Hello,

We supply handling equipment to builders of bagging and packing lines. They are asking for a four-axis palletizing robot arm on its own stand, which they can anchor beside a conveyor and wire to their own controller cabinet. We expect to sell 300 a year, at a middle price.

It has to carry 25 kg, gripper included, at up to 1,800 mm from the axis it swings about, measured to the middle of the gripper flange. The loads are sacks and cartons up to 600 x 400 mm. They must stay level within 1° and be turned by up to 180° on the way. At 1,600 mm out, the flange has to work from 850 to 1,500 mm above the floor; pallet lift tables do the rest. We need at least 270° of swing, at 150°/s or more, and a repeatability of ±0.5 mm.

The stand must fit on a floor area 1 m square, and arm and stand together may weigh 500 kg. Grippers bolt to ISO 9409-1-80-6-M8. They need 6 bar air from an 8 mm hose, switched to open and close, and inputs for two sensors. The cabinet supplies 400 V servo power and 24 V. The builders also want a junction box on the stand for the cell's own signals (two fixing holes, 92 mm apart), and a place low in the stand to clamp up to 20 kg of auxiliary gear.

The halls are dusty. If the power fails, the arm must not sink, let go of its load or forget where it is. If the control fails, a runaway swing, shoulder or elbow must be stopped mechanically.

It will be built in a general machine and welding shop. Tooling has to pay for itself at 300 sets a year, and two fitters with an ordinary crane do the assembly.

Kind regards

# The design

The hard case is 25 kg at 1,800 mm. It sets the shoulder torque, and everything that I hang further out has to be paid for there.

I put the shoulder axis (J2) 200 mm in front of the swing axis (J1) and 450 mm above the base face, with an upper arm of 700 and a forearm of 800. The flange hangs 165 in front of the wrist pivot. With the upper arm lowered to 24.5° above level, the reach is 200 + 700 cos 24.5° + 800 + 165 = 1,802 mm. A limit of 25° would miss the request by 0.6 mm, and the half degree costs J2 only about 2 N m. On a stand 645 high, the flange at 1,600 mm out then covers about 715 to 1,770 mm above the floor.

**Keeping the load level**

A driven wrist pivot would have to hold 25 x 9.81 x 0.165 = 40 N m for the payload alone. That is already more than the 39 N m of the unit that I use to turn the flange. It would also need a fifth servo channel, and the load would be level only as long as the control tracked well. Two parallelograms do the job without a motor. A bracket on the turret, a rear rod and a triangle at the elbow form the first; the triangle, a top rod and the wrist form the second. Their rods and triangle weigh about 10 kg with pins and bearings.

The triangle's rear eye lies at (-305, 95) from the elbow. Its crank is then nearly square to the upper arm at mid-travel, and the rear rod keeps a lever of about 215 mm at both ends. The front eye, at (215, 157), is less fortunate. At 25° of forearm rise the top rod is only 11° from its dead centre, and its lever is down to 51 mm. I accept that, and put a mechanical stop at 26.5°.

**Torque at the shoulder**

The elbow motor could sit at the shoulder and work through a crank and push rod. That would take 18.5 kg of motor and reducer off the elbow and save 18.5 x 9.81 x 0.637 = 116 N m at J2. But it needs a third linkage, whose bearings carry the elbow's full torque, beside the two that I already have. I leave the drive at the elbow and size J2 for it.

J1 to J3 each have the same 2 kW servo, of 9.55 N m at 2,000 rpm, and 3,000 rpm at most. Cycloidal reducers follow from the ±0.5 mm: one arc minute at 1,800 mm is already 0.5 mm, so a planetary gearhead with three would swallow the tolerance.

- J1: a gear pair of 84 to 30 teeth and a reducer of 36.75 give 102.9 to 1, hence 175°/s and 9.55 x 102.9 x 0.85 = 835 N m. The payload's inertia is 25 x 1.8² = 81 kg m², and I estimate as much again for the arm. It gets to 150°/s in about half a second.
- J2: 121 to 1 gives 980 N m. Payload and wrist take 36 x 9.81 x 1.437 = 507 N m; with all links I estimate 930 N m.
- J3: the reducer limits it to 600 N m. I estimate 448 N m, of which 36 x 9.81 x 0.8 = 283 N m is payload and wrist.
- J4: a 400 W servo and a strain wave unit of 50 to 1 give 39 N m. A full-size carton has about 1.1 kg m², and half a turn in 1.5 s asks for 6 N m.

Only 50 N m remain at J2, and each kilogram at the wrist costs 14 N m. So upper arm, forearm, wrist, rods and triangle are aluminium A356. Base, turret and levelling bracket are cast iron, because their weight loads neither J2 nor J3.

**Castings and pivots**

For 300 a year I choose sand patterns, which cost far less than dies. Upper arm and forearm are hollow boxes, cored through openings that they keep. The upper arm has walls of about 12 mm and two oval windows. The forearm tapers from 170 to 70 mm deep and has two slots. Its core has corner fillets of 10 to 13 mm, growing toward hub and knuckle, so that the corners can feed metal along its length.

Both reducer outputs face the upper arm in one plane, 78 mm from the arm's middle. The upper arm lies to one side, while turret cheek, forearm and flange stay on the middle plane. Both its reducer seats are milled in one set-up.

The four rod joints run on pairs of sealed 6005 bearings. Triangle and wrist run on pairs of 32006 taper rollers, since a loose hub there would tilt the load. Their preload ring is ground to a gauged length for each hub, which is bench work that I accept twice per arm. Pins are turned from 42CrMo4 and ground.

The stand is welded from tube 63.5 mm wide with 6.35 walls, and its top is faced after welding. Weight alone does not hold it: 426 x 9.81 x 0.41 = 1,710 N m, against a J2 peak of 2,695 N m. Eight M16 anchors have to; their pull in a full-speed stop, and the floor that it calls for, are still to be worked out. The junction box is screwed to a leg, and a clamping shoe is welded into the bottom tray.

**Cables through the column**

A loop outside the column would have to follow 310° of swing and could catch on the cell. I lead the harness through a tube of 50.8 mm bore on the J1 axis. It lies untied in a braid of about 20 mm, with 720 mm between clamps to take the twist. Motor cores are fine-stranded with PTFE insulation. From the turret, a conduit runs over the upper arm and arches across the elbow. The air hose runs inside it, then along the forearm, to a 5/2 valve at the wrist, beside a box for the two sensors. Against dust, a boot closes the tube, gaskets close the base, and bearings and reducers are sealed.

**When power or control fails**

Each motor has a spring-applied brake. At J2 it holds 13.7 x 121 = 1,658 N m, against the 930 needed; at J3 13.7 x 141 = 1,932 N m, against 448. The valve is bistable, so the gripper keeps its state as long as it has air. The encoders count on from a lithium cell behind its own cover, which is changed with the controller on.

J1 ends on a mild steel post at 165 mm radius. The peak torque puts 2,450 / 0.165 = 14.8 kN on it. A full-speed overrun is expected to bend it, and it can be changed with the turret in place. J2 and J3 end on steel dogs with long polyurethane bumpers. At J2 I estimate 63 kN, or 100 MPa in its two 20 mm dowels.

**Order of assembly**

The fitters build outward from the turret: J1 reducer, bracket and base, then the J1 and J2 drives, upper arm, forearm, wrist, rods and triangle. The harness is fed down the tube last. The arm is closed and tested without its stand, then lifted on by one M16 eye bolt in the forearm. Each of the three large reducers takes grease on its motor side and lets it out on its output side.

**Check against the request**

- 25 kg: not shown yet. Holding takes 930 of 980 N m at J2, and 5% is too little on an estimate. I must add up the torque from the detailed parts; if it is over, J2 needs a stronger motor. This is the tightest margin of the drives, so the working cycle's heating must be tested too.
- Reach: met, 1,802 mm with J2 at its lower limit of 24.5°.
- Height at 1,600 mm: met, about 715 to 1,770 mm. The flange never gets below about 540 mm, so a pallet on the floor is not served without a lift table or a long gripper.
- Level within 1°: to be tested. I estimate 0.2° up to 18° of rise and 0.5° at 25°.
- Half turn of the load: met, ±360°.
- Swing: met, 310° at 175°/s.
- ±0.5 mm: to be tested.
- Floor area: met, 826 x 876 mm over the feet.
- 500 kg: met by estimate. The budget is 426 kg and the detailed parts add up to about 436. The arm itself comes to about 290 kg against its budget of 256.
- Flange, air, sensors, junction box, 400 V and 24 V supply: met, with six M8 on an 80 mm circle, 8 mm air fittings, two sensor ports, fixing holes 92 mm apart, and cores for both voltages.
- 20 kg of auxiliary gear: to be tested with a weight.
- Power failure: met for the arm and its position, by the brakes and the cell, whose life I have yet to calculate. Missed for the load: the grip lasts only as long as the 6 bar supply, since the arm has no reserve of air. Before release, the stand must get an air tank, with a non-return valve ahead of it and a hand valve to vent it; its size has to be worked out from the gripper's leakage, and the holding time tested with a full load.
- Mechanical stops: fitted, to be tested. The bumpers' stiffness is an estimate, and in a full-speed overrun the mouth of the forearm's stop seat just reaches yield: it needs a steel bush or a thicker stud before release. Sums are also due on whether the J1 post still stops the turret as it bends, and on the J2 dowels' pressure in the aluminium.
- Dust, and the harness's life in twist: to be tested.
- General shop, two fitters and a crane: to be tried on the first arm. The heaviest lift is the arm, about 290 kg, but castings and hardened gears must be bought outside.
- Middle price, and tooling that pays at 300 sets: not costed; both need quotes.

Two of these changes are not in the model yet: its stand has no air tank, non-return valve or hand valve, and its forearm has neither the steel bush nor the thicker stud.

The forearm's corners thicken only slightly toward the risers, so I want the first casting X-rayed there.

design.py (build123d, millimetres) builds the pieces and their assembly, and ends with product, the parts list, where each made piece names the folder of its shop programs. Its other words: bodies: what moves as one, the first standing still; joins: how the copies of a body hold; joints: a tree, each at 0 in the pose drawn; stops: copies that meet at the end of a range; loops: pins that close a linkage; couples: gears, screws, belts and cables; order: each copy with the way it comes from, and how far; show: about six seconds of the product at work; stands: false if it is held, hung or bolted down; mounted: what a wall, door or bench holds; carries: the load of its use; yearly: how many are made in a year; spec: the ratings, loads, sizes and flows of such a product; drives: what moves each axis; tools: tool points with their payload; unit: two parts of one bought reducer or screw; harnesses: wires and cables with their ends, holds and runs, cut to length. Part 1 of 4:

FILE: design.py
"""Four-axis palletizing arm, 1800 mm reach and 25 kg payload, on its welded stand.

A link is drawn in its own XY plane, with X along it and Z out of the arm's middle plane toward the rod side.
"""
import math
from functools import cache
from typing import NamedTuple

from build123d import *


UP, DOWN, NEAR, FAR, FRONT, BACK = (0, 0, 1), (0, 0, -1), (0, -1, 0), (0, 1, 0), (1, 0, 0), (-1, 0, 0)
FLIP = Rot(180, 0, 0)


class Holes(NamedTuple):
    """Like holes that start at spots, on a face that looks along way."""
    spots: list
    way: tuple
    d: float
    depth: float
    pitch: float = 0  # tapped, if not 0
    through: bool = False
    seat: tuple = ()  # diameter and height of a counterbore or spot face over the spot


class Bore(NamedTuple):
    """A stepped bore whose mouth looks along way. Each step: diameter, depth from the mouth, lead-in chamfer."""
    at: tuple
    way: tuple
    steps: list


class Reducer(NamedTuple):
    """Sizes of a two-stage cycloidal reducer; heights count from the output face."""
    face_d: float
    body_d: float
    flange_d: float
    flange: tuple
    length: float
    bore_d: float
    sun_d: float
    planet_d: float
    screws: tuple  # of the case: count, circle, clearance hole
    ring_d: float  # bore of the output face's O-ring


class Inlet(NamedTuple):
    """Sizes of a heavy-duty connector."""
    place: Location  # on its plate
    length: float
    cut: tuple
    holes: tuple
    hood: tuple  # seen from its end: across, and out from the plate
    gland_at: tuple
    gland_flats: float


class Bumper(NamedTuple):
    """Sizes of a polyurethane bumper with its steel plate."""
    length: float
    width: float
    height: float
    holes: float  # from screw to screw


def plane(at, way):
    """The plane at a point that looks along way."""
    return Plane(at, x_dir=FRONT if abs(way[0]) < 1e-6 else Vector(FAR if abs(way[2]) > 1e-6 else UP).cross(Vector(way)), z_dir=way)


def polar(r, angle):
    return r * math.cos(math.radians(angle)), r * math.sin(math.radians(angle))


def circle(count, d, at=(0, 0, 0), way=UP, start=None):
    """Spots on a bolt circle; the first lies half a pitch from X unless start says otherwise."""
    first = 180 / count if start is None else start
    return [tuple(plane(at, way).from_local_coords(polar(d / 2, first + 360 * k / count))) for k in range(count)]


def pair(at, apart, angle=0, way=UP):
    """Two spots, on a line through at."""
    return circle(2, apart, at, way, angle)


# ---- Axes and links
STAND_H = 645
SHOULDER_X, SHOULDER_Z = 200, 450  # J2 from the J1 axis and the base face
ARM_L, FOREARM_L = 700, 800
TOOL_X, TOOL_DROP = 165, 138  # flange face from the wrist pivot
REAR_EYE, FRONT_EYE = (-305, 95), (215, 157)  # the short sides of the two levelling parallelograms
PAYLOAD = 25  # kg
ARM_ANGLE, FOREARM_ANGLE = 91.5, 2.5
WAIST_SWING, ARM_SWING, ARMS_ENCLOSE, FOREARM_RISE = 155, (24.5, 120), (60, 170), 25  # the controller's limits
OVERRUN, RISE_OVERRUN = 3, 1.5  # degrees from there to the stops

# ---- Foundry and shop
DRAFT, STOCK, LEAD_IN = 2, 3, 0.8
PITCH = {3: 0.5, 4: 0.7, 5: 0.8, 6: 1, 8: 1.25, 10: 1.5, 12: 1.75, 16: 2}
RUN_OUT = 3  # pitches of drilled hole under a blind thread
CUTTER_R = 8  # left in the corners of milled flats
CORD, GROOVE_W, GROOVE_H = 2, 2.65, 1.55  # all O-rings
DOWEL, BIG_DOWEL, DOWEL_M6 = (12, 40), (20, 60), 0.012  # ISO 8734
REAM_PRESS, REAM_SLIP = -0.02, 0.03  # in the part that keeps a dowel, and in the part that comes off it
DOWEL_PRESS, DOWEL_SLIP = DOWEL[0] + REAM_PRESS, DOWEL[0] + REAM_SLIP
GAUGE_D, GAUGE_GUIDE, GAUGE_SEAT, GAUGE_WAY = 6, 30, 10, 9  # an axis is at its zero when a gauge pin passes through a reamed guide into a reamed seat across the joint
BUMPER, LONG_BUMPER, BUMPER_PLATE = Bumper(45, 25, 18, 24), Bumper(36, 30, 53, 18), 3  # at the stop of J1; at those of J2, J3 and the forearm's rise
EYE_BOLTS = {12: (22, 32), 16: (28, 36)}  # DIN 580: depth of the thread, and the seat of the collar

# ---- Stand
TOP_W, TOP_D, TOP_T = 640, 690, 18  # faced after welding
WELL_D = 406  # the base's floor cover comes off through this opening
TUBE, TUBE_WALL, TUBE_R, SILL_H, VENT_D = 63.5, 6.35, 8, 76.2, 5
LEG_X, LEG_Y = 278, 303
FOOT_T, FOOT_R, FOOT_HEEL, FOOT_CORNER = 12.7, 195, 60, 8
ANCHORS, ANCHOR_HOLE, ANCHOR_L = [(95, -32), (-32, 95)], 20, 80  # the studs go on 125 into the floor, in resin; that length is left off
BOLT_WASHER_T = 3
LEG_L = STAND_H - TOP_T - FOOT_T
RAIL_X, RAIL_Y = 2 * LEG_X - TUBE, 2 * LEG_Y - TUBE
GUSSET, GUSSET_T, GUSSET_TOE, GUSSET_SNIPE = 85, 7.94, 6, 12
TRAY_T, TRAY_CORNER, TRAY_TUCK = 3.04, 12, 1.6  # its edges reach under the sills' corners
SHOE_W, SHOE_L, SHOE_AT = 150, 250, (-125, -20)  # the clamping shoe in the tray
SHOE_BAR, SHOE_BAR_WALL, SHOE_BAR_L = 38.1, 3.175, 150

# ---- Bought drives
# The reducers' sizes and bolt circles are those of their class, not of one supplier's drawing
WAIST_RV = Reducer(176, 199, 250, (22, 46), 66, 73, 77, 44, (12, 228, 11), 110)
SHOULDER_RV = Reducer(176, 196, 236, (35, 57), 73, 30, 22, 70, (16, 218, 9), 90)
ELBOW_RV = Reducer(138, 154, 186, (35, 57), 73, 30, 22, 54, (12, 171, 9), 90)
PLANET_GAP, PLANET_W = 4, 10  # the first-stage gears behind the case
MOTOR_W, MOTOR_PILOT, MOTOR_CIRCLE, MOTOR_FLANGE = 130, 110, 145, 14  # 130 frame AC servo
MOTOR_SHAFT, MOTOR_SHAFT_L, MOTOR_NECK, MOTOR_KEY = 22, 55, 6, (6, 40)
MOTOR_STACK, MOTOR_SOCKETS = (115, 155, 185), (98, 170)  # ends of stator, brake and encoder; power and encoder socket
SERVO_W, SERVO_PILOT, SERVO_CIRCLE, SERVO_FLANGE = 60, 50, 70, 8  # 60 frame AC servo
SERVO_SHAFT, SERVO_SHAFT_L, SERVO_KEY = 14, 30, (5, 16)
SERVO_STACK, SERVO_SOCKETS = (85, 115, 140), (72, 127)
SOCKET_OUT = 10
MOTOR_RING_SEAT = MOTOR_PILOT + 2 * GROOVE_W  # the O-ring lies round the pilot
WAVE_D, WAVE_PILOT, WAVE_FLANGE, WAVE_L, WAVE_BORE = 114, 67, 28, 44, 20  # strain wave unit, size 25
WAVE_RINGS = (72, 24)  # O-rings of its case and its output; the motor above it is bedded in flange sealant, which is not drawn

# ---- Pivots
BALL, BALL_LAND = (25, 47, 12), 32  # 6005; the outside of its inner ring
TAPER = (30, 55, 17)  # 32006
EYE_L, EYE_FLOOR, EYE_GAP = 36, 2.5, 4
ROD_Z = 162  # middle plane of both rods
HORN_Z = ROD_Z - EYE_L / 2 - EYE_GAP
HORN_GRIP = 86
TRIANGLE_Z = ROD_Z + EYE_L + EYE_GAP
HUB_L, HUB_CLIP = 60, 29  # hubs of triangle and wrist; the circlip between their cups, from the far face
CAGE_ROOM, CAGE_BORE = 3, 49  # a spacer behind each cup keeps its cage off the circlip
HUB_NECK, HUB_SEAL_W = 40, 7
CLIP_T = {BALL: 1.75, TAPER: 2}  # DIN 472
CLIP_GROOVE = {BALL: (49.5, 1.85), TAPER: (58, 2.15)}
WASHER_T, WASHER_HOLE, PIN_HEAD_T, PIN_TIGHT, PIN_THREAD = 4, 9, 6, 0.045, 18
PIN_SEAT, SHAFT_SEAT, CUP_SEAT = 26, 32, TAPER[1] - 0.045  # bores that pins, wrist shaft and cups are pressed into
JOURNAL_PLAY = 0.013  # g6
BALL_SEAT = BALL[1] - 0.012  # M7; the rings lie between a shoulder and a circlip
CAP_T, EYE_CAP_D, HUB_CAP_D, HUB_CAP_SPIGOT, HUB_CAP_CIRCLE = 3, 51, 72, 4, 64
FINGERS, FINGER_W, FINGER_T, FINGER_L, PRY_GAP = 6, 5, 1, 7, 1.2  # of the eye caps; a blade goes into the gap under the rim
CAP_BEAD, CAP_NECK, CAP_GROOVE = 0.35, 5, 0.45  # each finger's bead snaps into a groove in the bore; its sloping back lets the cap be prised off
CLAMP_D, CLAMP_H, CLAMP_HOLES = 30, 20, 48  # conduit clamp: bore, height of its axis, screws
BUNDLE_D, BUNDLE_H, BUNDLE_HOLES = 21, 26, 40  # the one that grips the whole harness, at either end of its twist in J1
CLIP_D, CLIP_H, CLIP_HOLES = 16, 15, 38  # the smallest one
CLAMP_L, CLAMP_FOOT = 30, 6
PLUG_D, PLUG_PITCH, PLUG_L = 10, 1, 8  # grease plug DIN 906
HARD_WASHERS, HARD_WASHER_T = {8: (8.4, 18), 10: (10.5, 22)}, 3  # spread the carrier screws' preload on the aluminium
LOCK_WASHER_T, NUT_H = 0.6, 4.7  # M5, at the earth points
TERMINAL_T, TERMINAL_L, TERMINAL_SLEEVE, TERMINAL_AXIS = 0.8, 17.8, 4.9, 2  # ring cable lug M5


def tapped(spots, way, d, depth, through=False):
    return Holes(spots, way, d, depth, PITCH[d], through)


def lifting_taps(spots, way, d, above):
    """Threads for eye bolts, which come out before the robot runs; above is the metal over their seats."""
    depth, seat = EYE_BOLTS[d]
    return Holes(spots, way, d, depth, PITCH[d], seat=(seat, above))


def gauge_holes(at, way, wall):
    """The gauge pin's reamed guide, and the wider hole that leads to it from the other side of the wall."""
    return (Holes([at], way, GAUGE_D, GAUGE_GUIDE, through=True),
            Holes([tuple(Vector(at) - Vector(way) * wall)], tuple(-v for v in way), GAUGE_WAY, wall - GAUGE_GUIDE))


def cap_taps(hub):
    return tapped(circle(6, HUB_CAP_CIRCLE, hub.at), UP, 3, 7)


def bearing_eye(x, y):
    return Bore((x, y, EYE_L / 2), UP, [(BALL_SEAT, EYE_L - EYE_FLOOR, LEAD_IN), (41, EYE_L, 0)])


# ---- Base; heights from its face
BASE_HALF, BASE_CORNER, BASE_FLANGE, BASE_H, BASE_CEILING = 232, 152, 26, 135, 111
BASE_CONE = [(0, 10), (216, 10), (214, 50, 16), (160, 126, 8), (159, BASE_H + STOCK), (0, BASE_H + STOCK)]
LEDGE_R, LEDGE_Z = 180, 18  # the opening in the floor
BASE_ROOM = [(0, -STOCK), (LEDGE_R, -STOCK), (LEDGE_R - 0.5, LEDGE_Z, 2), (200, LEDGE_Z, 3), (199, 44, 12), (153, BASE_CEILING - STOCK, 12), (0, BASE_CEILING - STOCK)]
FLOOR_D, FLOOR_T, FLOOR_Z = 398, 3.04, 8  # the floor cover lies in a rebate, so the arm stands on any flat face
FLOOR_SEAT = Bore((0, 0, 0), DOWN, [(FLOOR_D + 2, FLOOR_Z, LEAD_IN)])
FLOOR_TAPS = tapped(circle(12, 380, (0, 0, FLOOR_Z)), DOWN, 5, LEDGE_Z - FLOOR_Z, True)
FLOOR_HOLES = Holes([(x, y, 0) for x, y, _ in FLOOR_TAPS.spots], DOWN, 5.5, FLOOR_T, through=True)
BOX_X, BOX_HALF, BOX_H, BOX_WALL = -280, 97, 125, 15
BASE_BOLTS = Holes([(i * x, j * y, BASE_FLANGE - 2) for x, y in ((196, 140), (140, 196)) for i in (1, -1) for j in (1, -1)],
                   UP, 18, BASE_FLANGE - 2, through=True, seat=(32, 6))
WAIST_Z = BASE_H - 4  # output face of the J1 reducer
PIPE_D, PIPE_BORE, PIPE_COLLAR, PIPE_TOP, PIPE_TIGHT = 60, 50.8, 63, 287, 0.08  # cable tube
BASE_DOWELS = Holes([(side * 168, -side * 168, BASE_FLANGE) for side in (1, -1)], UP, DOWEL_SLIP, BASE_FLANGE, through=True)
SUMP_D, SUMP_Z = 100, WAIST_Z - 3  # gathers the old grease under the reducer
BASE_BORE = Bore((0, 0, BASE_H), UP, [(WAIST_RV.face_d, BASE_H - WAIST_Z, LEAD_IN), (SUMP_D, BASE_H - SUMP_Z, 0), (PIPE_D, BASE_H - BASE_CEILING, LEAD_IN)])
DRAIN_ANGLE = 240  # a hose leads from the drain, between two carrier screws, to a plug on the connector plate
WAIST_DRAIN = Holes([(*polar(43, DRAIN_ANGLE), BASE_CEILING)], DOWN, PLUG_D, SUMP_Z - BASE_CEILING, PLUG_PITCH, True)
WAIST_ZERO = polar(134.5, 168)
BASE_ZERO = Holes([(*WAIST_ZERO, BASE_H)], UP, GAUGE_D, GAUGE_SEAT)
BASE_SEAT_D = 180  # faced for the carrier screws
WAIST_SCREWS = Holes(circle(9, 142, (0, 0, BASE_CEILING)), DOWN, 13.5, WAIST_Z - BASE_CEILING, through=True)
HATCH_Z, HATCH_W, HATCH_H, HATCH_R = 61, 146, 84, 10  # opening behind the connector plate
HATCH_TAPS = tapped([(BOX_X, y, HATCH_Z + z) for y in (-82, 0, 82) for z in (-49, 49)], BACK, 5, 10)
BAY_AT, BAY_HALF, BAY_H, BAY_WINDOW = (-20, 218, 62), 80, 100, (126, 38)  # the encoder cell's own hatch, on the far side
BAY_FLAT = (BAY_AT[0] - 110, BASE_FLANGE + 5, BAY_AT[0] + 110, BAY_H + 5)
BAY_TAPS = tapped([(BAY_AT[0] + x, BAY_AT[1], BAY_AT[2] + z) for x in (-67, 67) for z in (-22, 22)], FAR, 5, 10)

# ---- J1 stop: a mild steel post bears the drive's peak torque; an overrun at speed bends it, and it is then changed
STOP_X, STOP_W, STOP_EDGE, STOP_TOP = -165, 31.75, 6.5, 187
STOP_Z, STOP_SEAT, STOP_FLOOR, STOP_PLAY, STOP_CORNER = BOX_H - 2, 56, 79, 0.4, 8.2  # its pocket
STOP_RELIEF, STOP_RELIEF_Z = 6, STOP_Z - CUTTER_R  # of its inner face: with J1 at -90 and its bumpers off, the post lifts past the turret's collar and comes out under the deck
RIB_Z = 63  # the rib across the base that holds the pocket, where it is faced
RIB = [(STOP_X + i * x, i * y, 12) for i in (1, -1) for x, y in ((20, -150), (20, -95), (44, -55), (44, 55), (20, 95), (20, 150))]
RIB_FLAT = (STOP_X - 9, -34, -104, 34)  # under the stop screw and the harness clamp
STOP_HOLE = Holes([(STOP_X, 0, RIB_Z)], DOWN, 9, STOP_FLOOR - RIB_Z, through=True)
STOP_TAP = tapped([(0, 0, STOP_FLOOR)], DOWN, 8, 16)
STOP_BUMPER_AT = (0, -STOP_W / 2, STOP_TOP - BUMPER.length / 2)
STOP_BUMPER_TAPS = tapped(pair(STOP_BUMPER_AT, BUMPER.holes, 90, NEAR), NEAR, 5, STOP_W, True)
BASE_GRIP_AT = (-135, 0, RIB_Z)  # the harness's fixed clamp
BASE_GRIP_TAPS = tapped(pair(BASE_GRIP_AT, BUNDLE_HOLES, 90), DOWN, 5, 11)
BASE_BOND, BOND_SEAT = tapped([(-135, 46, RIB_Z)], DOWN, 5, 10), 44  # earth point

# ---- Connector plate and cell cover: X across, Y up from the middle of the opening, Z into the base
PANEL_W, PANEL_H, PANEL_T, PANEL_R = 182, 112, 4.76, 6
GASKET_T, GASKET_SQUEEZE = 1.5, 0.25
POWER = Inlet(Pos(-31, -17), 93, (82, 35), (103, 32), ((-22, 29), (24, 29), (24, 42, 5), (-24, 90, 5), (-48, 90, 5), (-48, 46, 5)), (-25, 62), 36)  # size 16B, gland M32
SIGNAL = Inlet(Pos(55, -4) * Rot(Z=90), 73, (60, 35), (83, 32), ((-21.5, 29), (21.5, 29), (20, 80, 12), (-20, 80, 12)), (0, 58), 27)  # size 10B, gland M25
INLET_TAPS = tapped([tuple((inlet.place * Pos(i * inlet.holes[0] / 2, j * inlet.holes[1] / 2)).position) for inlet in (POWER, SIGNAL) for i in (1, -1) for j in (1, -1)], DOWN, 4, PANEL_T, True)
PANEL_HOLES = Holes([(y, z - HATCH_Z, 0) for _, y, z in HATCH_TAPS.spots], DOWN, 5.5, PANEL_T, through=True)
AIR_AT, DRAIN_AT, AIR_D = (-32, 22), (-58, 22), 14
EARTH_TAP = tapped([(22, 27, PANEL_T)], UP, 5, PANEL_T, True)
LID_W, LID_H = 148, 58
LID_HOLES = Holes([(x - BAY_AT[0], z - BAY_AT[2], 0) for x, _, z in BAY_TAPS.spots], DOWN, 5.5, PANEL_T, through=True)
BOARD_W, BOARD_H, BOARD_T, BOARD_HOLES, STANDOFF_L = 118, 28, 1.6, 108, 8
CELL_AT, CELL_PEGS = (-45, 3.5), [(2.75, 6), (49.23, -6)]  # the cell holder's first pin, and its pegs from there
POST_HOLES = Holes(pair((0, 0, 0), BOARD_HOLES), DOWN, 3.4, PANEL_T, through=True)

# ---- Turret; heights from the base face
NECK_R, NECK_Z, COLLAR_R, COLLAR_Z = 144, WAIST_Z + WAIST_RV.flange[1], 153, 208
DECK_LOW, DECK_HIGH, DECK_Z = 232, 258, 251  # as cast at the parting; machined
DECK = [(178, 0), (166, -72, 120), (82, -172, 120), (-70, -172, 100), (-125, -142, 60), (-190, -142, 12), (-196, 0), (-190, 50, 60), (-88, 188, 40), (88, 188, 40), (168, 60, 80)]
DECK_FLATS = [(-210, -185, -88, 14), (-110, -185, 10, -96)]  # under the bracket and the earth point, and under the conduit clamp
DECK_PIP = (85, -135, 244.5)
BOSS_FOOT, BOSS_R, BOSS_Z, PAD_Z, PAD_Y = 94, 55, 286, 283, 48.5
BOOT_SEAT, BOOT_Z, BOOT_CUFF, BOOT_WALL = 82, 293, 12, 2  # a rubber boot on a spigot closes the cable tube
GEAR_MODULE, GEAR_TEETH, PINION_TEETH, BACKLASH = 2, 84, 30, 0.1
WAIST_MOTOR_Y = GEAR_MODULE * (GEAR_TEETH + PINION_TEETH) / 2
GEAR_Z, GEAR_W, GEAR_BORE = 222, 16, 80
GEAR_SCREWS = Holes(circle(6, 98, (0, 0, GEAR_W - 7)), UP, 6.6, GEAR_W - 7, through=True, seat=(11, 7))
PINION_W, PINION_HUB, PINION_L = 17, 40, PAD_Z - MOTOR_NECK - GEAR_Z
THIN, THIN_Z, PIPE_SEAL, PIPE_SEAL_Z = (70, 90, 10), 242, (PIPE_D, 80, 8), 276  # centre gear bearing 6814; tube seal
CHEEK_R, CHEEK_NEAR, CHEEK_FAR = 138, 51, 45
CARRIER_Z = 78  # output faces of the J2 and J3 reducers
CASE_Z = CARRIER_Z - SHOULDER_RV.flange[1]
CHEEK_WEB = [(56, 236, 6), (186, 236, 40), (262, 288, 200), (322, 362, 60), (330, 440, 10), (68, 440, 6)]
CHEEK_POCKET = [(96, 268, 10), (205, 268, 14), (238, 298, 5), (150, 304, 120), (96, 338, 6)]
CHEEK_STOP_ANGLES, CHEEK_STOP_R, CHEEK_STOP_FAR = (-16, 164), 173, -38  # the faces of the lugs that end J2's travel
CHEEK_STOPS = [[(*polar(120, 0), 3), (*polar(CHEEK_R, CHEEK_STOP_ANGLES[0]), 5), (*polar(CHEEK_STOP_R, CHEEK_STOP_ANGLES[0]), 3), (*polar(CHEEK_STOP_R - 1, -20), 3), (*polar(132, -52), 3), (*polar(100, -20), 3)],
               [(*polar(126, CHEEK_STOP_ANGLES[1]), 3), (*polar(CHEEK_STOP_R, CHEEK_STOP_ANGLES[1]), 3), (-169, 30, 3), (-143, 4, 3), (-124, 4, 3)]]  # from J2
CHEEK_LUG, LUG_PAD, LUG_Z, LUG_T = (29, 404, 80, 486), (31, 407, 76, 450), BUNDLE_H, 34  # takes the end of the levelling bracket
STRIKER_X, STRIKER_Z, STRIKER_SLANT = (151, 180), STOP_TOP - BUMPER.length, math.radians(180 - WAIST_SWING - OVERRUN)
STRIKER = [(130, NECK_Z + 1, 2), (STRIKER_X[0], NECK_Z + 1, 8), *((x, STRIKER_Z - STOCK, 2) for x in STRIKER_X), (STRIKER_X[1], DECK_LOW + 8, 2), (130, DECK_LOW + 8, 2)]
STRIKER_FLANK = [(x, (max(x, STRIKER_X[0]) * math.sin(STRIKER_SLANT) - STOP_W / 2 - BUMPER.height) / math.cos(STRIKER_SLANT)) for x in (120, STRIKER_X[0], 190)]  # meets the whole face of the bumper squarely
NECK_FACE_D = 2 * NECK_R + 6
WAIST_BORE = Bore((0, 0, NECK_Z), DOWN, [(WAIST_RV.body_d, 22, LEAD_IN), (176, THIN_Z - 1 - NECK_Z, 0), (THIN[1] + 0.02, THIN_Z + THIN[2] - NECK_Z, LEAD_IN),
                                         (PIPE_SEAL[1], PIPE_SEAL_Z + PIPE_SEAL[2] - NECK_Z, LEAD_IN), (68, BOOT_Z + BOOT_CUFF - NECK_Z, 0)])
WAIST_TAPS = tapped(circle(*WAIST_RV.screws[:2], (0, 0, NECK_Z)), DOWN, 10, 19)
PINION_BORE = Bore((0, WAIST_MOTOR_Y, PAD_Z), UP, [(MOTOR_RING_SEAT, GROOVE_H, 0), (MOTOR_PILOT, 6, 0.5), (68, PAD_Z - GEAR_Z + 3, 0), (38, PAD_Z - GEAR_Z + 12, 0)])
WAIST_MOTOR_TAPS = tapped(circle(4, MOTOR_CIRCLE, PINION_BORE.at), UP, 8, 14)
CHEEK_BORE = Bore((SHOULDER_X, -CHEEK_NEAR, SHOULDER_Z), NEAR, [(240, CHEEK_NEAR - CASE_Z, 0), (SHOULDER_RV.body_d, 48, LEAD_IN), (170, 73, 0), (100, CHEEK_NEAR + CHEEK_FAR, LEAD_IN)])
CHEEK_TAPS = tapped(circle(*SHOULDER_RV.screws[:2], (SHOULDER_X, -CASE_Z, SHOULDER_Z), NEAR), NEAR, 8, 16)
ADAPTER_D, ADAPTER_T, ADAPTER_PILOT, ADAPTER_SPIGOT, ADAPTER_CIRCLE, ADAPTER_GROOVE = 186, 30, CHEEK_BORE.steps[-1][0], 10, 166, -7
CHEEK_ADAPTER_TAPS = tapped(circle(4, ADAPTER_CIRCLE, (SHOULDER_X, CHEEK_FAR, SHOULDER_Z), FAR, 0), FAR, 8, 15)
ADAPTER_BORE, ADAPTER_GRIP = 80, 12
ADAPTER_HOLES = Holes(circle(4, ADAPTER_CIRCLE, (0, 0, ADAPTER_GRIP), start=0), UP, 9, ADAPTER_GRIP, through=True, seat=(15, ADAPTER_T - ADAPTER_GRIP))
ADAPTER_TAPS = tapped(circle(4, MOTOR_CIRCLE, (0, 0, ADAPTER_T)), UP, 8, 14)
FOOT_SCREWS = Holes([(x, y, DECK_Z - 14) for x, y in ((-148, -82), (-148, -118), (-119, -118))], DOWN, 13.5, 14, through=True, seat=(22, 6))
LUG_SCREWS = Holes([(42, LUG_T - LUG_Z, z) for z in (419, 439)], FAR, 9, LUG_T, through=True, seat=(16, 4))
WAIST_GAUGE = gauge_holes((*WAIST_ZERO, NECK_Z), DOWN, DECK_HIGH - NECK_Z)
SHOULDER_ZERO = 128  # from J2, with the upper arm upright
CHEEK_GAUGE = gauge_holes((SHOULDER_X, -CHEEK_NEAR, SHOULDER_Z + SHOULDER_ZERO), NEAR, CHEEK_NEAR + CHEEK_FAR)
# Grease goes into each reducer on its motor side and leaves on its output side
WAIST_PORT = Holes([(30, -73, DECK_Z + 2)], UP, PLUG_D, 12, PLUG_PITCH, True, (14, 12))
PORT_THREAD, PORT_Z = 14, -10
CHEEK_PORT_WAY = Vector(FRONT).rotate(Axis.Y, -10)
CHEEK_PORT = (tuple(Vector(SHOULDER_X, -PORT_Z, SHOULDER_Z) + CHEEK_PORT_WAY * CHEEK_R), tuple(CHEEK_PORT_WAY), 58)  # mouth, way, depth
TURRET_BOND = tapped([(-135, -6, DECK_Z)], UP, 5, 10)  # earth point
DECK_LIFT = lifting_taps([(-115, 78, DECK_Z), (32, -132, DECK_Z)], UP, 12, DECK_HIGH - DECK_Z)  # three eye bolts carry the turret level, with or without the base
CHEEK_LIFT = lifting_taps([(SHOULDER_X + 32, 20, SHOULDER_Z + 127)], UP, 12, 11)
DECK_CLAMP_AT, DECK_CLAMP_ANGLE = (-28, -142, DECK_Z), -50
DECK_CLAMP_TAPS = tapped(pair(DECK_CLAMP_AT, CLAMP_HOLES, DECK_CLAMP_ANGLE + 90), UP, 5, 11)
COVER_T, COVER_Z, COVER_H, COVER_ARC, COVER_HOLE_Z, COVER_HOLE = 1.52, 143, 63, 158, 197, 6
COVER_ANGLES = [90 + 28 * (k - 2.5) for k in range(6)]
COVER_TAPS = [tapped([(*polar(NECK_R, a + half), COVER_HOLE_Z)], (*polar(1, a + half), 0), 5, 11) for half in (0, 180) for a in COVER_ANGLES]

# ---- Levelling bracket: X from the J1 axis, Y from the base face
PIVOT = (SHOULDER_X + REAR_EYE[0], SHOULDER_Z + REAR_EYE[1])
BRACKET_MID, BRACKET_WALL, BRACKET_RIB, BRACKET_FOOT = 39, (28, 50), 134, 22
BRACKET = [(-180, 230, 6), (-94, 230, 6), (-94, 408, 58), (58, 408, 6), (58, 445, 6), (33, 470, 10), (-66, 470, 46), (-86, 548, 6), (-126, 548, 6), (-142, 505, 60)]
BRACKET_WINDOW = [(-128, 388, 6), (-74, 440, 8), (-116, 470, 10)]
BRACKET_POST = [(-188, 230, 6), (-168, 230, 6), (-110, 534, 6), (-130, 538, 6)]
BRACKET_BORE = Bore((*PIVOT, HORN_Z), UP, [(PIN_SEAT, HORN_GRIP, LEAD_IN)])
BRACKET_SINK = Bore((*PIVOT, LUG_Z), DOWN, [(40, HORN_Z - HORN_GRIP - LUG_Z, 0)])
BRACKET_FOOT_TAPS = tapped([(x, DECK_Z, -y) for x, y, _ in FOOT_SCREWS.spots], NEAR, 12, BRACKET_FOOT, True)
BRACKET_LUG_TAPS = tapped([(x, z, LUG_Z) for x, _, z in LUG_SCREWS.spots], DOWN, 8, 14)
BRACKET_PAD = (-30, 410, 55, 448)
BRACKET_GRIP_AT = (0, 420, LUG_Z)  # the harness's turning clamp, on the J1 axis
BRACKET_GRIP_TAPS = tapped(pair(BRACKET_GRIP_AT, BUNDLE_HOLES), DOWN, 5, 11)

# ---- Upper arm
ARM_FAR, ARM_MID, ARM_NEAR, ARM_FACE, ARM_FLOOR, ARM_WALL = 55, 100, 146, 143, 116, 12
ARM_HUBS = ((0, 125, SHOULDER_RV), (ARM_L, 101, ELBOW_RV))
ARM_ROWS = [(30, 115), (130, 105), (230, 98), (400, 93), (560, 90), (680, 91)]  # half widths along it
ARM_FACET = (27, 30)
ARM_ROOM = [(92, 95), (140, 91), (230, 85), (400, 80), (632, 77)]
ARM_WINDOWS, ARM_WINDOW = (264, 452), (88, 58)
ARM_LUG = [(535, 80, 4), (626, 128, 3), (640, 104, 3), (680, 88, 4), (640, 60, 4)]
ARM_PIP = (354, -78)
ARM_BORES = [Bore((x, 0, ARM_FAR), DOWN, [(rv.body_d + 6, 19, 0), (rv.face_d, CARRIER_Z - ARM_FAR, LEAD_IN)]) for x, _, rv in ARM_HUBS]
CARRIER_GRIP = 27
SHOULDER_SCREWS, SHOULDER_BOLTS, ELBOW_SCREWS = (
    Holes([(x, y, CARRIER_Z + CARRIER_GRIP) for x, y, _ in spots], UP, d + 1, CARRIER_GRIP, through=True, seat=(HARD_WASHERS[d][1] + 1, ARM_FLOOR - CARRIER_Z - CARRIER_GRIP))
    for spots, d in ((circle(21, 160), 8), (circle(3, 116, start=-13) + circle(3, 116, start=13), 10), (circle(15, 120, (ARM_L, 0, 0)), 8)))
ARM_POCKET, ARM_POCKET_DEPTH, ARM_RIM = (34, -28, 66, 28), 9, 31
TRUNNION_D, TRUNNION_T, TRUNNION_PILOT, TRUNNION_SPIGOT, TRUNNION_GROOVE = 84, 10, 30, 14, -10
TRUNNION_BORE = Bore((ARM_L, 0, CARRIER_Z), DOWN, [(TRUNNION_PILOT, ARM_FLOOR - CARRIER_Z, LEAD_IN)])
TRUNNION_HOLES = Holes(circle(6, 66, (0, 0, TRUNNION_T)), UP, 9, TRUNNION_T, through=True)
TRUNNION_TAPS = tapped([(ARM_L + x, y, ARM_FLOOR) for x, y, _ in TRUNNION_HOLES.spots], UP, 8, 18)
ARM_CLAMPS = [((160, 0, ARM_NEAR), -15), ((535, 0, ARM_NEAR), -20)]  # on cast pads, with the angle of the conduit there
ARM_CLAMP_TAPS = tapped([p for at, a in ARM_CLAMPS for p in pair(at, CLAMP_HOLES, a + 90)], UP, 5, ARM_WALL + ARM_NEAR - ARM_FACE, True)
ARM_DRAINS = [((0, 0, ARM_FLOOR), UP, ARM_FLOOR - CARRIER_Z + 1), ((ARM_L + ARM_HUBS[1][1], 0, 90), FRONT, 87)]  # of J2 and J3
ARM_BOND = tapped([(345, 0, ARM_FAR)], DOWN, 5, ARM_WALL + 2, True)  # earth point

# ---- Forearm
ELBOW_R, KNUCKLE_R, KNUCKLE_Z = 103, 40, 38
FOREARM_ROWS = [(10, -94, 96, 43), (105, -74, 96, 43), (190, -50, 91, 43), (300, -35, 83, 42), (440, -26, 71, 41), (600, -25, 56, 39), (710, -30, 46, 37), (792, -34, 36, 36)]  # bottom, top, half width
FOREARM_SLOTS = [[(147, -7, 20), (336, 9, 17), (336, 47, 17), (147, 61, 20)], [(574, 5, 13), (694, 1, 12), (694, 29, 12), (574, 37, 13)]]
FOREARM_ROOM = [(76, -64, 87, 34), (128, -52, 86, 34), (190, -40, 82, 34), (300, -26, 74, 33), (440, -17, 62, 32), (600, -16, 47, 30), (720, -21, 36, 28)]
FOREARM_FILLETS = [13, 13, 13, 12, 10, 12, 13]  # of the room, row by row: the corners thicken toward the risers of hub and knuckle, which feed them
FOREARM_STOP_ANGLE = 126  # the face of the lug that ends the opening of J3
FOREARM_LUG = [(*polar(r, angle), 3) for r, angle in ((96, FOREARM_STOP_ANGLE), (140, FOREARM_STOP_ANGLE), (137, FOREARM_STOP_ANGLE - 4), (100, 82))]
BELLY_AT, BELLY_SLOPE = (134, -65), 16  # where the forearm's underside ends the closing of J3
ELBOW_BORE = Bore((0, 0, CHEEK_NEAR), UP, [(189, CHEEK_NEAR - CASE_Z, 0), (ELBOW_RV.body_d, 48, LEAD_IN), (136, 73, 0), (ADAPTER_PILOT, CHEEK_NEAR + CHEEK_FAR, LEAD_IN)])
ELBOW_TAPS = tapped(circle(*ELBOW_RV.screws[:2], (0, 0, CASE_Z)), UP, 8, 20)
ELBOW_ADAPTER_TAPS = tapped(circle(4, ADAPTER_CIRCLE, (0, 0, -CHEEK_FAR), start=0), DOWN, 8, 15)
ELBOW_PORT = ((*polar(ELBOW_R, 170), PORT_Z), (*polar(1, 170), 0), 40)
ELBOW_ZERO = (112, -30, CHEEK_NEAR - 2)  # with the arms at their closest
ELBOW_GAUGE, ZERO_MOUTH = gauge_holes(ELBOW_ZERO, UP, ELBOW_ZERO[2] + FOREARM_ROWS[1][3]), (12, 3)
STUD_AT, STUD_BAR, STUD_PAD = (118, 64, CHEEK_NEAR), 41.275, (40, 6, 168, 94)  # this stud stops the forearm short of the top rod's dead centre
STUD_D, STUD_DEPTH, STUD_PLAY, STUD_GRIP = 40, 76, 0.04, 11  # it slides into its seat, and a screw from the far side draws it to the floor
STUD_BORE = Bore(STUD_AT, UP, [(STUD_D, STUD_DEPTH, LEAD_IN)])
STUD_SCREW = Holes([(*STUD_AT[:2], STUD_AT[2] - STUD_DEPTH - STUD_GRIP)], DOWN, 9, STUD_GRIP, through=True, seat=(15, 9))
FOREARM_LIFT = lifting_taps([(72, 94, -12)], FAR, 16, 3)  # the whole arm hangs from this eye bolt within 1.5 degrees of level, with the upper arm 13 degrees back and the forearm level
KNUCKLE_BORE = Bore((FOREARM_L, 0, KNUCKLE_Z), UP, [(SHAFT_SEAT, 2 * KNUCKLE_Z, LEAD_IN)])
FOREARM_BOND = tapped([(130, -40, -CHEEK_FAR)], DOWN, 5, 11, True)  # earth point
FOREARM_CLAMP_AT, FOREARM_CLAMP_ANGLE = (124, 58, -CHEEK_FAR), 30
FOREARM_CLIPS = [((385, 8, -CHEEK_FAR), 10), ((540, 20, -CHEEK_FAR), -20)]  # with the angle of the cable there
FOREARM_CLAMP_TAPS = tapped(pair(FOREARM_CLAMP_AT, CLAMP_HOLES, FOREARM_CLAMP_ANGLE), DOWN, 5, 11)
FOREARM_CLIP_TAPS = tapped([p for at, a in FOREARM_CLIPS for p in pair(at, CLIP_HOLES, a + 90)], DOWN, 5, 17)

# ---- Stops of J2: one dog on the upper arm's far face, with two long bumpers at either end
# An overrun at full speed and load brings 490 J; it squeezes a pair by 19 mm, with 63 kN, which the dowels bear without the screws' friction
DOG_SEAT = 4
SHOULDER_DOG_R, SHOULDER_DOG_W, SHOULDER_DOG_H, SHOULDER_BUMPER_Z = 156, 44.45, 82.55, (24.5, 63.5)
SHOULDER_MEETS = (CHEEK_STOP_ANGLES[0] - ARM_SWING[0] + OVERRUN, CHEEK_STOP_ANGLES[1] - ARM_SWING[1] - OVERRUN)  # forward, back
MITRE = (SHOULDER_MEETS[1] - SHOULDER_MEETS[0]) / 2
SHOULDER_DOG = Rot(Z=sum(SHOULDER_MEETS) / 2) * Pos(Z=ARM_FAR) * FLIP
MITRE_AT, MITRE_WAY = Vector(SHOULDER_DOG_R, -LONG_BUMPER.height).rotate(Axis.Z, MITRE), Vector(FAR).rotate(Axis.Z, MITRE)
SHOULDER_DOG_X = (CHEEK_R + 4, CHEEK_R + 4 + SHOULDER_DOG_W)
SHOULDER_DOG_END = [(x, MITRE_AT.Y + (x - MITRE_AT.X) * math.tan(math.radians(MITRE))) for x in SHOULDER_DOG_X]
SHOULDER_BUMPERS = [((MITRE_AT.X, side * MITRE_AT.Y, z), (MITRE_WAY.X, side * MITRE_WAY.Y, 0)) for side in (1, -1) for z in SHOULDER_BUMPER_Z]
SHOULDER_BUMPER_TAPS = [tapped(pair(at, LONG_BUMPER.holes, 90, way), way, 5, 9) for at, way in SHOULDER_BUMPERS]
SHOULDER_DOG_HOLES = Holes(pair((154, 0, SHOULDER_DOG_H), 26, 90) + pair((175, 0, SHOULDER_DOG_H), 118, 90), UP, 13.5, SHOULDER_DOG_H, through=True)
SHOULDER_DOG_DOWELS = Holes(pair((167, 0, SHOULDER_DOG_H), 66, 90), UP, BIG_DOWEL[0] + REAM_SLIP, SHOULDER_DOG_H, through=True)
SHOULDER_DOG_TAPS = tapped([tuple((SHOULDER_DOG * Pos(x, y)).position) for x, y, _ in SHOULDER_DOG_HOLES.spots], DOWN, 12, 30)
SHOULDER_DOWELS = Holes([tuple((SHOULDER_DOG * Pos(x, y)).position) for x, y, _ in SHOULDER_DOG_DOWELS.spots], DOWN, BIG_DOWEL[0] + REAM_PRESS, BIG_DOWEL[1] / 2 + 2)

# ---- Stops of J3: two dogs with long bumpers on the upper arm's far face
DOG_L, DOG_W, DOG_H, ELBOW_DOG_R = 76, 25.4, 50.8, 122
DOG_BOSSES = [((50, -130, 198, 130), 104), ((520, 32, 680, 130), 94), ((440, -130, 520, -30), 94)]  # inside the arm, for the threads and dowels of all three dogs; with their tops
DOG_ANGLES = (FOREARM_STOP_ANGLE + ARMS_ENCLOSE[1] + OVERRUN - 180, ARMS_ENCLOSE[0] - OVERRUN - 180)
BUMPER_FACES = [Pos(ARM_L, 0) * Rot(Z=DOG_ANGLES[0]) * Pos(ELBOW_DOG_R, 0) * Rot(Z=90), Pos(ARM_L, 0) * Rot(Z=DOG_ANGLES[1]) * Pos(*BELLY_AT) * Rot(Z=BELLY_SLOPE - 90)]  # open, closed
DOGS = [face * Pos(LONG_BUMPER.height, 0, ARM_FAR) * FLIP for face in BUMPER_FACES]
DOG_DOWEL = Holes([(42, 0, DOG_H)], UP, DOWEL_SLIP, DOG_H, through=True)
DOG_HOLES = Holes(pair(DOG_DOWEL.spots[0], 40), UP, 13.5, DOG_H, through=True)
DOG_BUMPER_AT = (0, 0, 30)
DOG_BUMPER_TAPS = tapped(pair(DOG_BUMPER_AT, LONG_BUMPER.holes, 90, BACK), BACK, 5, 9)
ARM_DOG_TAPS = tapped([tuple((dog * Pos(x, y)).position) for dog in DOGS for x, y, _ in DOG_HOLES.spots], DOWN, 12, 27)
ARM_DOWELS = Holes([tuple((dog * Pos(DOG_DOWEL.spots[0][:2])).position) for dog in DOGS], DOWN, DOWEL_PRESS, DOWEL[1] / 2 + 2)
ARM_ZEROS = Holes([(SHOULDER_ZERO, 0, ARM_FAR), tuple((Pos(ARM_L, 0, ARM_FAR) * Rot(Z=ARMS_ENCLOSE[0] - 180) * Pos(ELBOW_ZERO[:2])).position)], DOWN, GAUGE_D, GAUGE_SEAT)

# ---- Triangle and rods; Z from their own middle planes
EYE_R, HUB_R, LINK_HALF, LINK_RECESS = 32, 41, 15, 7
HUB_SEAT_D = 2 * HUB_R + 4
TRIANGLE = [(-305, 70, 6), (-120, 60, 230), (-25, -22, 6), (30, -16, 6), (140, 70, 300), (226, 137, 6), (203, 177, 6), (60, 132, 400), (-305, 120, 6)]
TRIANGLE_RECESS = [(-262, 78, 6), (-116, 70, 240), (-14, -18, 6), (14, -16, 6), (134, 78, 300), (182, 116, 6), (166, 154, 6), (62, 122, 410), (-262, 111, 6)]
TRIANGLE_FAR_RECESS = [(-262, 78, 6), (-150, 72, 6), (-150, 114, 6), (-262, 111, 6)]  # the rest of that face is solid, and carries the stop
TRIANGLE_WINDOW = [(-92, 72, 6), (-50, 48, 10), (0, 56, 80), (56, 50, 10), (92, 78, 6), (88, 102, 6), (10, 92, 200), (-78, 90, 6)]
REAR_ROD = [(215, 26, 900), (72, 0, 130), (17, -34, 34), (-34, -34, 34), (-34, 34, 34), (50, 34, 200), (215, 71, 900)]  # one half, mirrored
REAR_ROD_RECESS = [(72, 10, 6), (214, 35, 900), (326, 35, 6), (326, 62, 6), (216, 62, 890), (70, 29, 6)]
REAR_ROD_PIP = (ARM_L / 2, 52, 0)
TOP_ROD = [(75, -20, 160), (10, -34, 34), (-34, -34, 34), (-34, 34, 34), (10, 34, 34), (75, 20, 160)]
TOP_ROD_RECESS = [(62, -12, 6), (FOREARM_L - 62, -12, 6), (FOREARM_L - 62, 12, 6), (62, 12, 6)]
TOP_ROD_PIPS = [[(FOREARM_L / 2 + at + x, y, 4) for x, y in ((0, -5), (23, 18), (-23, 18))] for at in (-120, 120)]
TRIANGLE_HUB = Bore((0, 0, EYE_L / 2), UP, [(CUP_SEAT, HUB_L, LEAD_IN)])
# The forearm's stud meets a long bumper on a ribbed lug of the triangle's far face; an overrun at full speed (94 J, 17 kN) ends 2 degrees short of the dead centre
STUD_MEETS = Vector(STUD_AT).rotate(Axis.Z, FOREARM_RISE + RISE_OVERRUN)
RISE_BUMPER_AT = (STUD_MEETS.X - STUD_BAR / 2 - LONG_BUMPER.height, 112, -LINK_HALF - 3 - LONG_BUMPER.length / 2)
RISE_BUMPER_TAPS = tapped(pair(RISE_BUMPER_AT, LONG_BUMPER.holes, 90, FRONT), FRONT, 5, 9)
TRIANGLE_LUG = (-105, RISE_BUMPER_AT[1] - 16, RISE_BUMPER_AT[0] + STOCK + 1, RISE_BUMPER_AT[1] + 16)
TRIANGLE_LUG_Z, TRIANGLE_SEAT_Z, TRIANGLE_LUG_T = RISE_BUMPER_AT[2] - LONG_BUMPER.length / 2, -LINK_HALF - 2, 20  # the lug ends flush with its bumper, clear of the upper arm's cast rim

# ---- Wrist: X and Y from its pivot
WRIST_FAR, WRIST_MID, WRIST_NEAR = 57, 75, 94
WRIST_HUB = Bore((0, 0, KNUCKLE_Z + 2 + HUB_L), UP, [(CUP_SEAT, HUB_L, LEAD_IN)])
SHELF_LOW, SHELF_HIGH, SHELF_Z = -66, -48, 36
WRIST = [(-8, -34, 6), (52, SHELF_LOW - 6, 60), (224, SHELF_LOW - 6, 14), (228, 10, 300), (243, 152, 6), (192, 162, 6), (150, 38, 135), (0, 33, 6)]
WRIST_RECESS = [(44, -34, 8), (66, -52, 30), (206, -52, 26), (213, 10, 300), (224, 116, 6), (194, 120, 6), (160, 25, 120), (44, 21, 8)]
WRIST_LEAN = (50, 135)  # between these heights the horn leans out to the top rod
WRIST_SLOT = (71, -26, 157, 5)
SHELF = [(30, WRIST_MID), (46, 36, 40), (70, -78, 20), (220, -78, 62), (226, WRIST_MID)]  # X and Z
HORN_BORE = Bore((*FRONT_EYE, HORN_Z), UP, [(PIN_SEAT, HORN_GRIP, LEAD_IN)])
WAVE_SEAT = Bore((TOOL_X, SHELF_LOW, 0), NEAR, [(WAVE_PILOT, 5, LEAD_IN), (SERVO_PILOT, SHELF_HIGH - SHELF_LOW, LEAD_IN)])
WAVE_HOLES = Holes(circle(12, 102, (0, 0, -WAVE_FLANGE)), DOWN, 5.5, WAVE_FLANGE, through=True)
WAVE_TAPS = tapped([(TOOL_X + x, SHELF_LOW, y) for x, y, _ in WAVE_HOLES.spots], NEAR, 5, 13)
SERVO_TAPS = tapped(circle(4, SERVO_CIRCLE, (TOOL_X, SHELF_HIGH, 0), FAR), FAR, 5, 9)
WRIST_CLIP_AT = (98, SHELF_HIGH, -50)
WRIST_CLIP_TAPS = tapped(pair(WRIST_CLIP_AT, CLIP_HOLES, 90, FAR), FAR, 5, 12)
WRIST_BOND = tapped([(88, SHELF_HIGH, 2)], FAR, 5, 10)  # earth point
VALVE_AT, VALVE_T = (212, 82, WRIST_FAR), 22
VALVE_TAPS = tapped(pair(VALVE_AT, 18), DOWN, 4, 10)
SENSOR_BOX_AT, SENSOR_BOX, SENSOR_BOX_HOLES = (209, SHELF_HIGH, 0), (18, 58, 16), 48  # takes the gripper's two sensors
SENSOR_BOX_TAPS = tapped(pair(SENSOR_BOX_AT, SENSOR_BOX_HOLES, 90, FAR), FAR, 4, 9)
WRIST_ZERO = Holes([(TOOL_X, SHELF_LOW, 72)], NEAR, GAUGE_D, GAUGE_SEAT)  # the pin's guide is a gauge that sits on the flange's recess and dowel

# ---- Tool flange, ISO 9409-1-80-6-M8; heights from its face
FLANGE_T, FLANGE_D, FLANGE_LIP, FLANGE_RECESS = TOOL_DROP + SHELF_LOW - WAVE_L, 100, (106, 13), (50, 6)
FLANGE_RIM = (FLANGE_D - 0.03, 6)  # the standard's outer centring, 100 h8
FLANGE_TAPS = tapped(circle(6, 80), DOWN, 8, 14)
FLANGE_DOWEL = Holes(circle(1, 80, start=0), DOWN, 8, 10)
FLANGE_SCREWS = Holes(circle(6, 36, (0, 0, 13)), DOWN, 6.6, FLANGE_T - 13, through=True, seat=(11, 7))


# ---- Features

def outline(corners):
    """The face inside the corners (x, y); a third number rounds that corner."""
    edges, ends = [], []
    for before, (x, y, *r), after in zip(corners[-1:] + corners[:-1], corners, corners[1:] + corners[:1]):
        p = Vector(x, y)
        a, b = (Vector(*before[:2]) - p).normalized(), (Vector(*after[:2]) - p).normalized()
        half = math.radians(a.get_angle(b)) / 2
        run = r[0] / math.tan(half) if r else 0
        ends.append((p + a * run, p + (a + b).normalized() * r[0] * (1 / math.sin(half) - 1) if run else None, p + b * run))
    for (start, mid, end), following in zip(ends, ends[1:] + ends[:1]):
        if mid is not None:
            edges.append(Edge.make_three_point_arc(start, mid, end))
        if (following[0] - end).length > 1e-6:
            edges.append(Edge.make_line(end, following[0]))
    face = Face(Wire(edges))
    return face if face.normal_at().Z > 0 else outline(corners[::-1])

def oblong(x0, y0, x1, y1, r=0):
    return [(x0, y0, r), (x1, y0, r), (x1, y1, r), (x0, y1, r)]


def centred(w, h, r=0, at=(0, 0)):
    return oblong(at[0] - w / 2, at[1] - h / 2, at[0] + w / 2, at[1] + h / 2, r)


def turn(profile, at=(0, 0, 0), way=UP, mode=Mode.ADD):
    """Revolves the corners (radius, height) about the axis through at."""
    return revolve(plane(at, way).location * (Plane.XZ * outline(profile)), Axis(at, way), mode=mode)


def ring(bore, d, low, high, at=(0, 0, 0), way=UP, mode=Mode.ADD):
    return turn(oblong(bore / 2, low, d / 2, high), at, way, mode)


def prism(corners, low, high, on=Plane.XY, mode=Mode.ADD):
    return extrude(on.offset(low) * outline(corners), high - low, dir=on.z_dir, mode=mode)


def slab(corners, low, mid, high, edge=4, draft=DRAFT):
    """A cast shape that has its outline at the parting, mid, and draft toward both rounded rims."""
    with BuildPart(mode=Mode.PRIVATE) as part:
        for end in (high, low):
            if end != mid:
                half = Solid.extrude_taper(outline(corners), (0, 0, abs(end - mid)), draft)
                half = half.fillet(edge, half.faces().sort_by(Axis.Z)[-1].edges()) if edge else half
                add(Pos(0, 0, mid) * (half if end > mid else half.mirror(Plane.XY)))
    return part.part


def recess(corners, face, floor):
    """A cast pocket with sloping sides and a rounded floor."""
    mouth = face + math.copysign(0.5, face - floor)
    return slab(corners, min(mouth, floor), mouth, max(mouth, floor), 2.5, min(12, 90 / abs(face - floor)))


def window(corners, low, mid, high):
    """A cast opening that is narrowest at the parting."""
    waist = outline(corners).outer_wire()
    flare = lambda z: Pos(0, 0, z) * waist.offset_2d(abs(z - mid) * math.tan(math.radians(DRAFT)) + 0.01)
    return Solid.make_loft([flare(low), flare(mid), flare(high)], ruled=True)


def boss(r, low, mid, high, edge=4):
    """The profile of a round cast boss."""
    lean = math.tan(math.radians(DRAFT))
    return [(0, low), (r - (mid - low) * lean, low, edge), (r, mid), (r - (high - mid) * lean, high, edge), (0, high)]


def blend(part, r=4):
    """Fillets the corner that the last feature makes with the casting."""
    fillet(part.edges(Select.NEW), r)


def spot_face(d, at, way, height=STOCK + 5):
    ring(0, d, 0, height, at, way, Mode.SUBTRACT)


def bore(*bores):
    for each in bores:
        profile, top = [(0, 0)], 0
        for d, depth, lead in each.steps:
            profile += [(d / 2 + lead, -top), *([(d / 2, -top - lead)] if lead else []), (d / 2, -depth)]
            top = depth
        turn(profile + [(0, -top)], each.at, each.way, Mode.SUBTRACT)


def back_chamfer(each):
    """The lead-in at the other end of a through bore."""
    d, depth, _ = each.steps[-1]
    turn([(0, -depth), (d / 2 + LEAD_IN, -depth), (d / 2 - 1, LEAD_IN + 1 - depth), (0, LEAD_IN + 1 - depth)], each.at, each.way, Mode.SUBTRACT)


def groove_depth(each):
    """From a bearing bore's mouth to the lower flank of its circlip groove."""
    return HUB_L - HUB_CLIP if each.steps[0][0] == CUP_SEAT else EYE_L - EYE_FLOOR - 2 * BALL[2]


def bearing_bore(each, bearing):
    bore(each)
    d, width = CLIP_GROOVE[bearing]
    ring(0, d, -groove_depth(each), width - groove_depth(each), each.at, each.way, Mode.SUBTRACT)
    if bearing == BALL:
        ring(0, bearing[1] + 2 * CAP_GROOVE, -CAP_NECK - width, -CAP_NECK, each.at, each.way, Mode.SUBTRACT)


def tap_drill(holes):
    return round(holes.d - holes.pitch + 0.001, 1)


def drill(*groups):
    tools = []
    for holes in groups:
        r, core = holes.d / 2, tap_drill(holes) / 2
        end = -holes.depth - RUN_OUT * holes.pitch
        mouth = [(0, holes.seat[1] + 1), (holes.seat[0] / 2, holes.seat[1] + 1), (holes.seat[0] / 2, 0), (r, 0)] if holes.seat else [(0, 1), (r, 1)]
        if holes.through:
            floor = [(r, -holes.depth - 1), (0, -holes.depth - 1)]
        else:
            floor = [*([(r, -holes.depth), (core, -holes.depth)] if holes.pitch else []), (core, end), (0, end - 0.6 * core)]
        tool = Solid.revolve(Plane.XZ * outline(mouth + floor), 360, Axis.Z)
        tools += [plane(spot, holes.way).location * tool for spot in holes.spots]
    add(tools, mode=Mode.SUBTRACT)


def grease_ports(ports):
    for at, way, depth in ports:
        core = (PLUG_D - PLUG_PITCH) / 2
        turn([(0, 1), (PLUG_D / 2, 1), (PLUG_D / 2, -PORT_THREAD), (core, -PORT_THREAD), (core, -depth), (0, -depth)], at, way, Mode.SUBTRACT)


def beam(rows, facet, radii, mid=0):
    """A cast beam along X through rows (x, y0, y1, z0, z1), with draft from mid and its upper corners cut off by facet; radii: one for all rows, or one for each."""
    sections, lean = [], math.tan(math.radians(DRAFT))
    for (x, y0, y1, z0, z1), edge in zip(rows, radii if isinstance(radii, list) else [radii] * len(rows)):
        low, high = (mid - z0) * lean, (z1 - facet[1] - mid) * lean
        side = [(low, z0, edge), (0, mid, 0), *([(high, z1 - facet[1], edge)] if facet[0] else []), (high + facet[0], z1, edge)]
        sections.append(Plane.YZ.offset(x) * outline([(y1 - inset, z, r) for inset, z, r in side] + [(y0 + inset, z, r) for inset, z, r in side[::-1]]))
    return Solid.make_loft([section.outer_wire() for section in sections])


# ---- Stand

def vent(h):
    """Lets the air out of a tube while it is welded shut"""
    return Holes([(0, 0, -h / 2)], DOWN, VENT_D, TUBE_WALL, through=True)


def box_tube(w, h, length, wall=TUBE_WALL, r=TUBE_R, vented=True):
    with BuildPart() as tube:
        with BuildSketch(Plane.YZ):
            RectangleRounded(w, h, r)
            RectangleRounded(w - 2 * wall, h - 2 * wall, r - wall, mode=Mode.SUBTRACT)
        extrude(amount=length / 2, both=True)
        if vented:
            drill(vent(h))
    return tube.part


def make_leg():
    return box_tube(TUBE, TUBE, LEG_L)


JUNCTION_Z, JUNCTION_HOLES = 335, 92
JUNCTION_TAPS = tapped(pair((JUNCTION_Z - FOOT_T - LEG_L / 2, -TUBE / 2, 0), JUNCTION_HOLES, 0, NEAR), NEAR, 5, TUBE_WALL, True)


def make_junction_leg():
    with BuildPart() as leg:
        add(make_leg())
        drill(JUNCTION_TAPS)
    return leg.part


def make_front_rail():
    return box_tube(TUBE, TUBE, RAIL_X)


def make_side_rail():
    return box_tube(TUBE, TUBE, RAIL_Y)


def make_front_sill():
    return box_tube(TUBE, SILL_H, RAIL_X)


def make_side_sill():
    return box_tube(TUBE, SILL_H, RAIL_Y)


def make_shoe_bar():
    return box_tube(SHOE_BAR, SHOE_BAR, SHOE_BAR_L, SHOE_BAR_WALL, 2 * SHOE_BAR_WALL, vented=False)


TOP_TAPS = tapped([(x, y, TOP_T) for x, y, _ in BASE_BOLTS.spots], UP, 16, TOP_T, True)
TOP_DOWELS = Holes([(x, y, TOP_T) for x, y, _ in BASE_DOWELS.spots], UP, DOWEL_PRESS, TOP_T, through=True)
GUSSET_OUTLINE = [(GUSSET_SNIPE, 0), (GUSSET, 0), (GUSSET, GUSSET_TOE), (GUSSET_TOE, GUSSET), (0, GUSSET), (0, GUSSET_SNIPE)]


def top_outline():
    with BuildSketch() as sketch:
        RectangleRounded(TOP_W, TOP_D, 5)
        Circle(WELL_D / 2, mode=Mode.SUBTRACT)
    return sketch.face()


def make_top_plate():
    with BuildPart() as plate:
        extrude(top_outline(), TOP_T, dir=UP)
        drill(TOP_TAPS, TOP_DOWELS)
    return plate.part


def make_foot_plate():
    with BuildPart() as plate:
        with BuildSketch() as quarter:
            with Locations((-FOOT_HEEL, -FOOT_HEEL)):
                Circle(FOOT_R)
                Rectangle(FOOT_R, FOOT_R, align=Align.MIN, mode=Mode.INTERSECT)
            fillet(quarter.vertices(), FOOT_CORNER)
            with Locations(ANCHORS):
                Circle(ANCHOR_HOLE / 2, mode=Mode.SUBTRACT)
        extrude(amount=FOOT_T)
    return plate.part


def make_gusset():
    with BuildPart() as gusset:
        prism(GUSSET_OUTLINE, 0, GUSSET_T)
    return gusset.part


def make_tray():
    with BuildPart() as tray:
        prism(centred(RAIL_X + 2 * TRAY_TUCK, RAIL_Y + 2 * TRAY_TUCK, TRAY_CORNER), 0, TRAY_T)
    return tray.part


def make_shoe_plate():
    with BuildPart() as plate:
        prism(centred(SHOE_W, SHOE_L, 5), 0, GUSSET_T)
    return plate.part


# ---- Base

@cache
def base_block():
    with BuildPart() as block:
        corner = [(BASE_HALF, BASE_CORNER), (BASE_CORNER, BASE_HALF)]
        flange = [(*tuple(Vector(x, y).rotate(Axis.Z, 90 * k))[:2], 60) for k in range(4) for x, y in corner]
        add(slab(flange, -STOCK, -STOCK, BASE_FLANGE, 7))
        turn(BASE_CONE)
        blend(block, 5)
        add(slab(oblong(BOX_X - 5.5, -BOX_HALF - 3, -110, BOX_HALF + 3, 14), -STOCK, -STOCK, BOX_H, 7, 1.5))
        blend(block)
        add(slab(oblong(BAY_AT[0] - BAY_HALF - 3, 110, BAY_AT[0] + BAY_HALF + 3, BAY_AT[1] + 5, 10), 10, 10, BAY_H, 6, 1.5))
        blend(block)
    return block.part


@cache
def base_room():
    with BuildPart() as room:
        turn(BASE_ROOM)
        add(slab(oblong(BOX_X + BOX_WALL, BOX_WALL - BOX_HALF, -100, BOX_HALF - BOX_WALL, 14), LEDGE_Z, LEDGE_Z + 8, BASE_CEILING - STOCK, 6))
        add(slab(oblong(BAY_AT[0] - BAY_HALF + 12, 100, BAY_AT[0] + BAY_HALF - 12, BAY_AT[1] - BOX_WALL, 10), LEDGE_Z, LEDGE_Z + 8, BAY_H - 12, 5, 1.5))
        add(slab(RIB, RIB_Z - 2, BASE_CEILING, BASE_CEILING, 5), mode=Mode.SUBTRACT)
    return room.part


STOP_POCKET = centred(STOP_W + STOP_PLAY, STOP_W + STOP_PLAY, STOP_CORNER, (STOP_X, 0))
HATCHES = [(plane((BOX_X, 0, HATCH_Z), BACK), (HATCH_W, HATCH_H)), (plane(BAY_AT, FAR), BAY_WINDOW)]
HATCH_DEPTH = BOX_WALL + 12
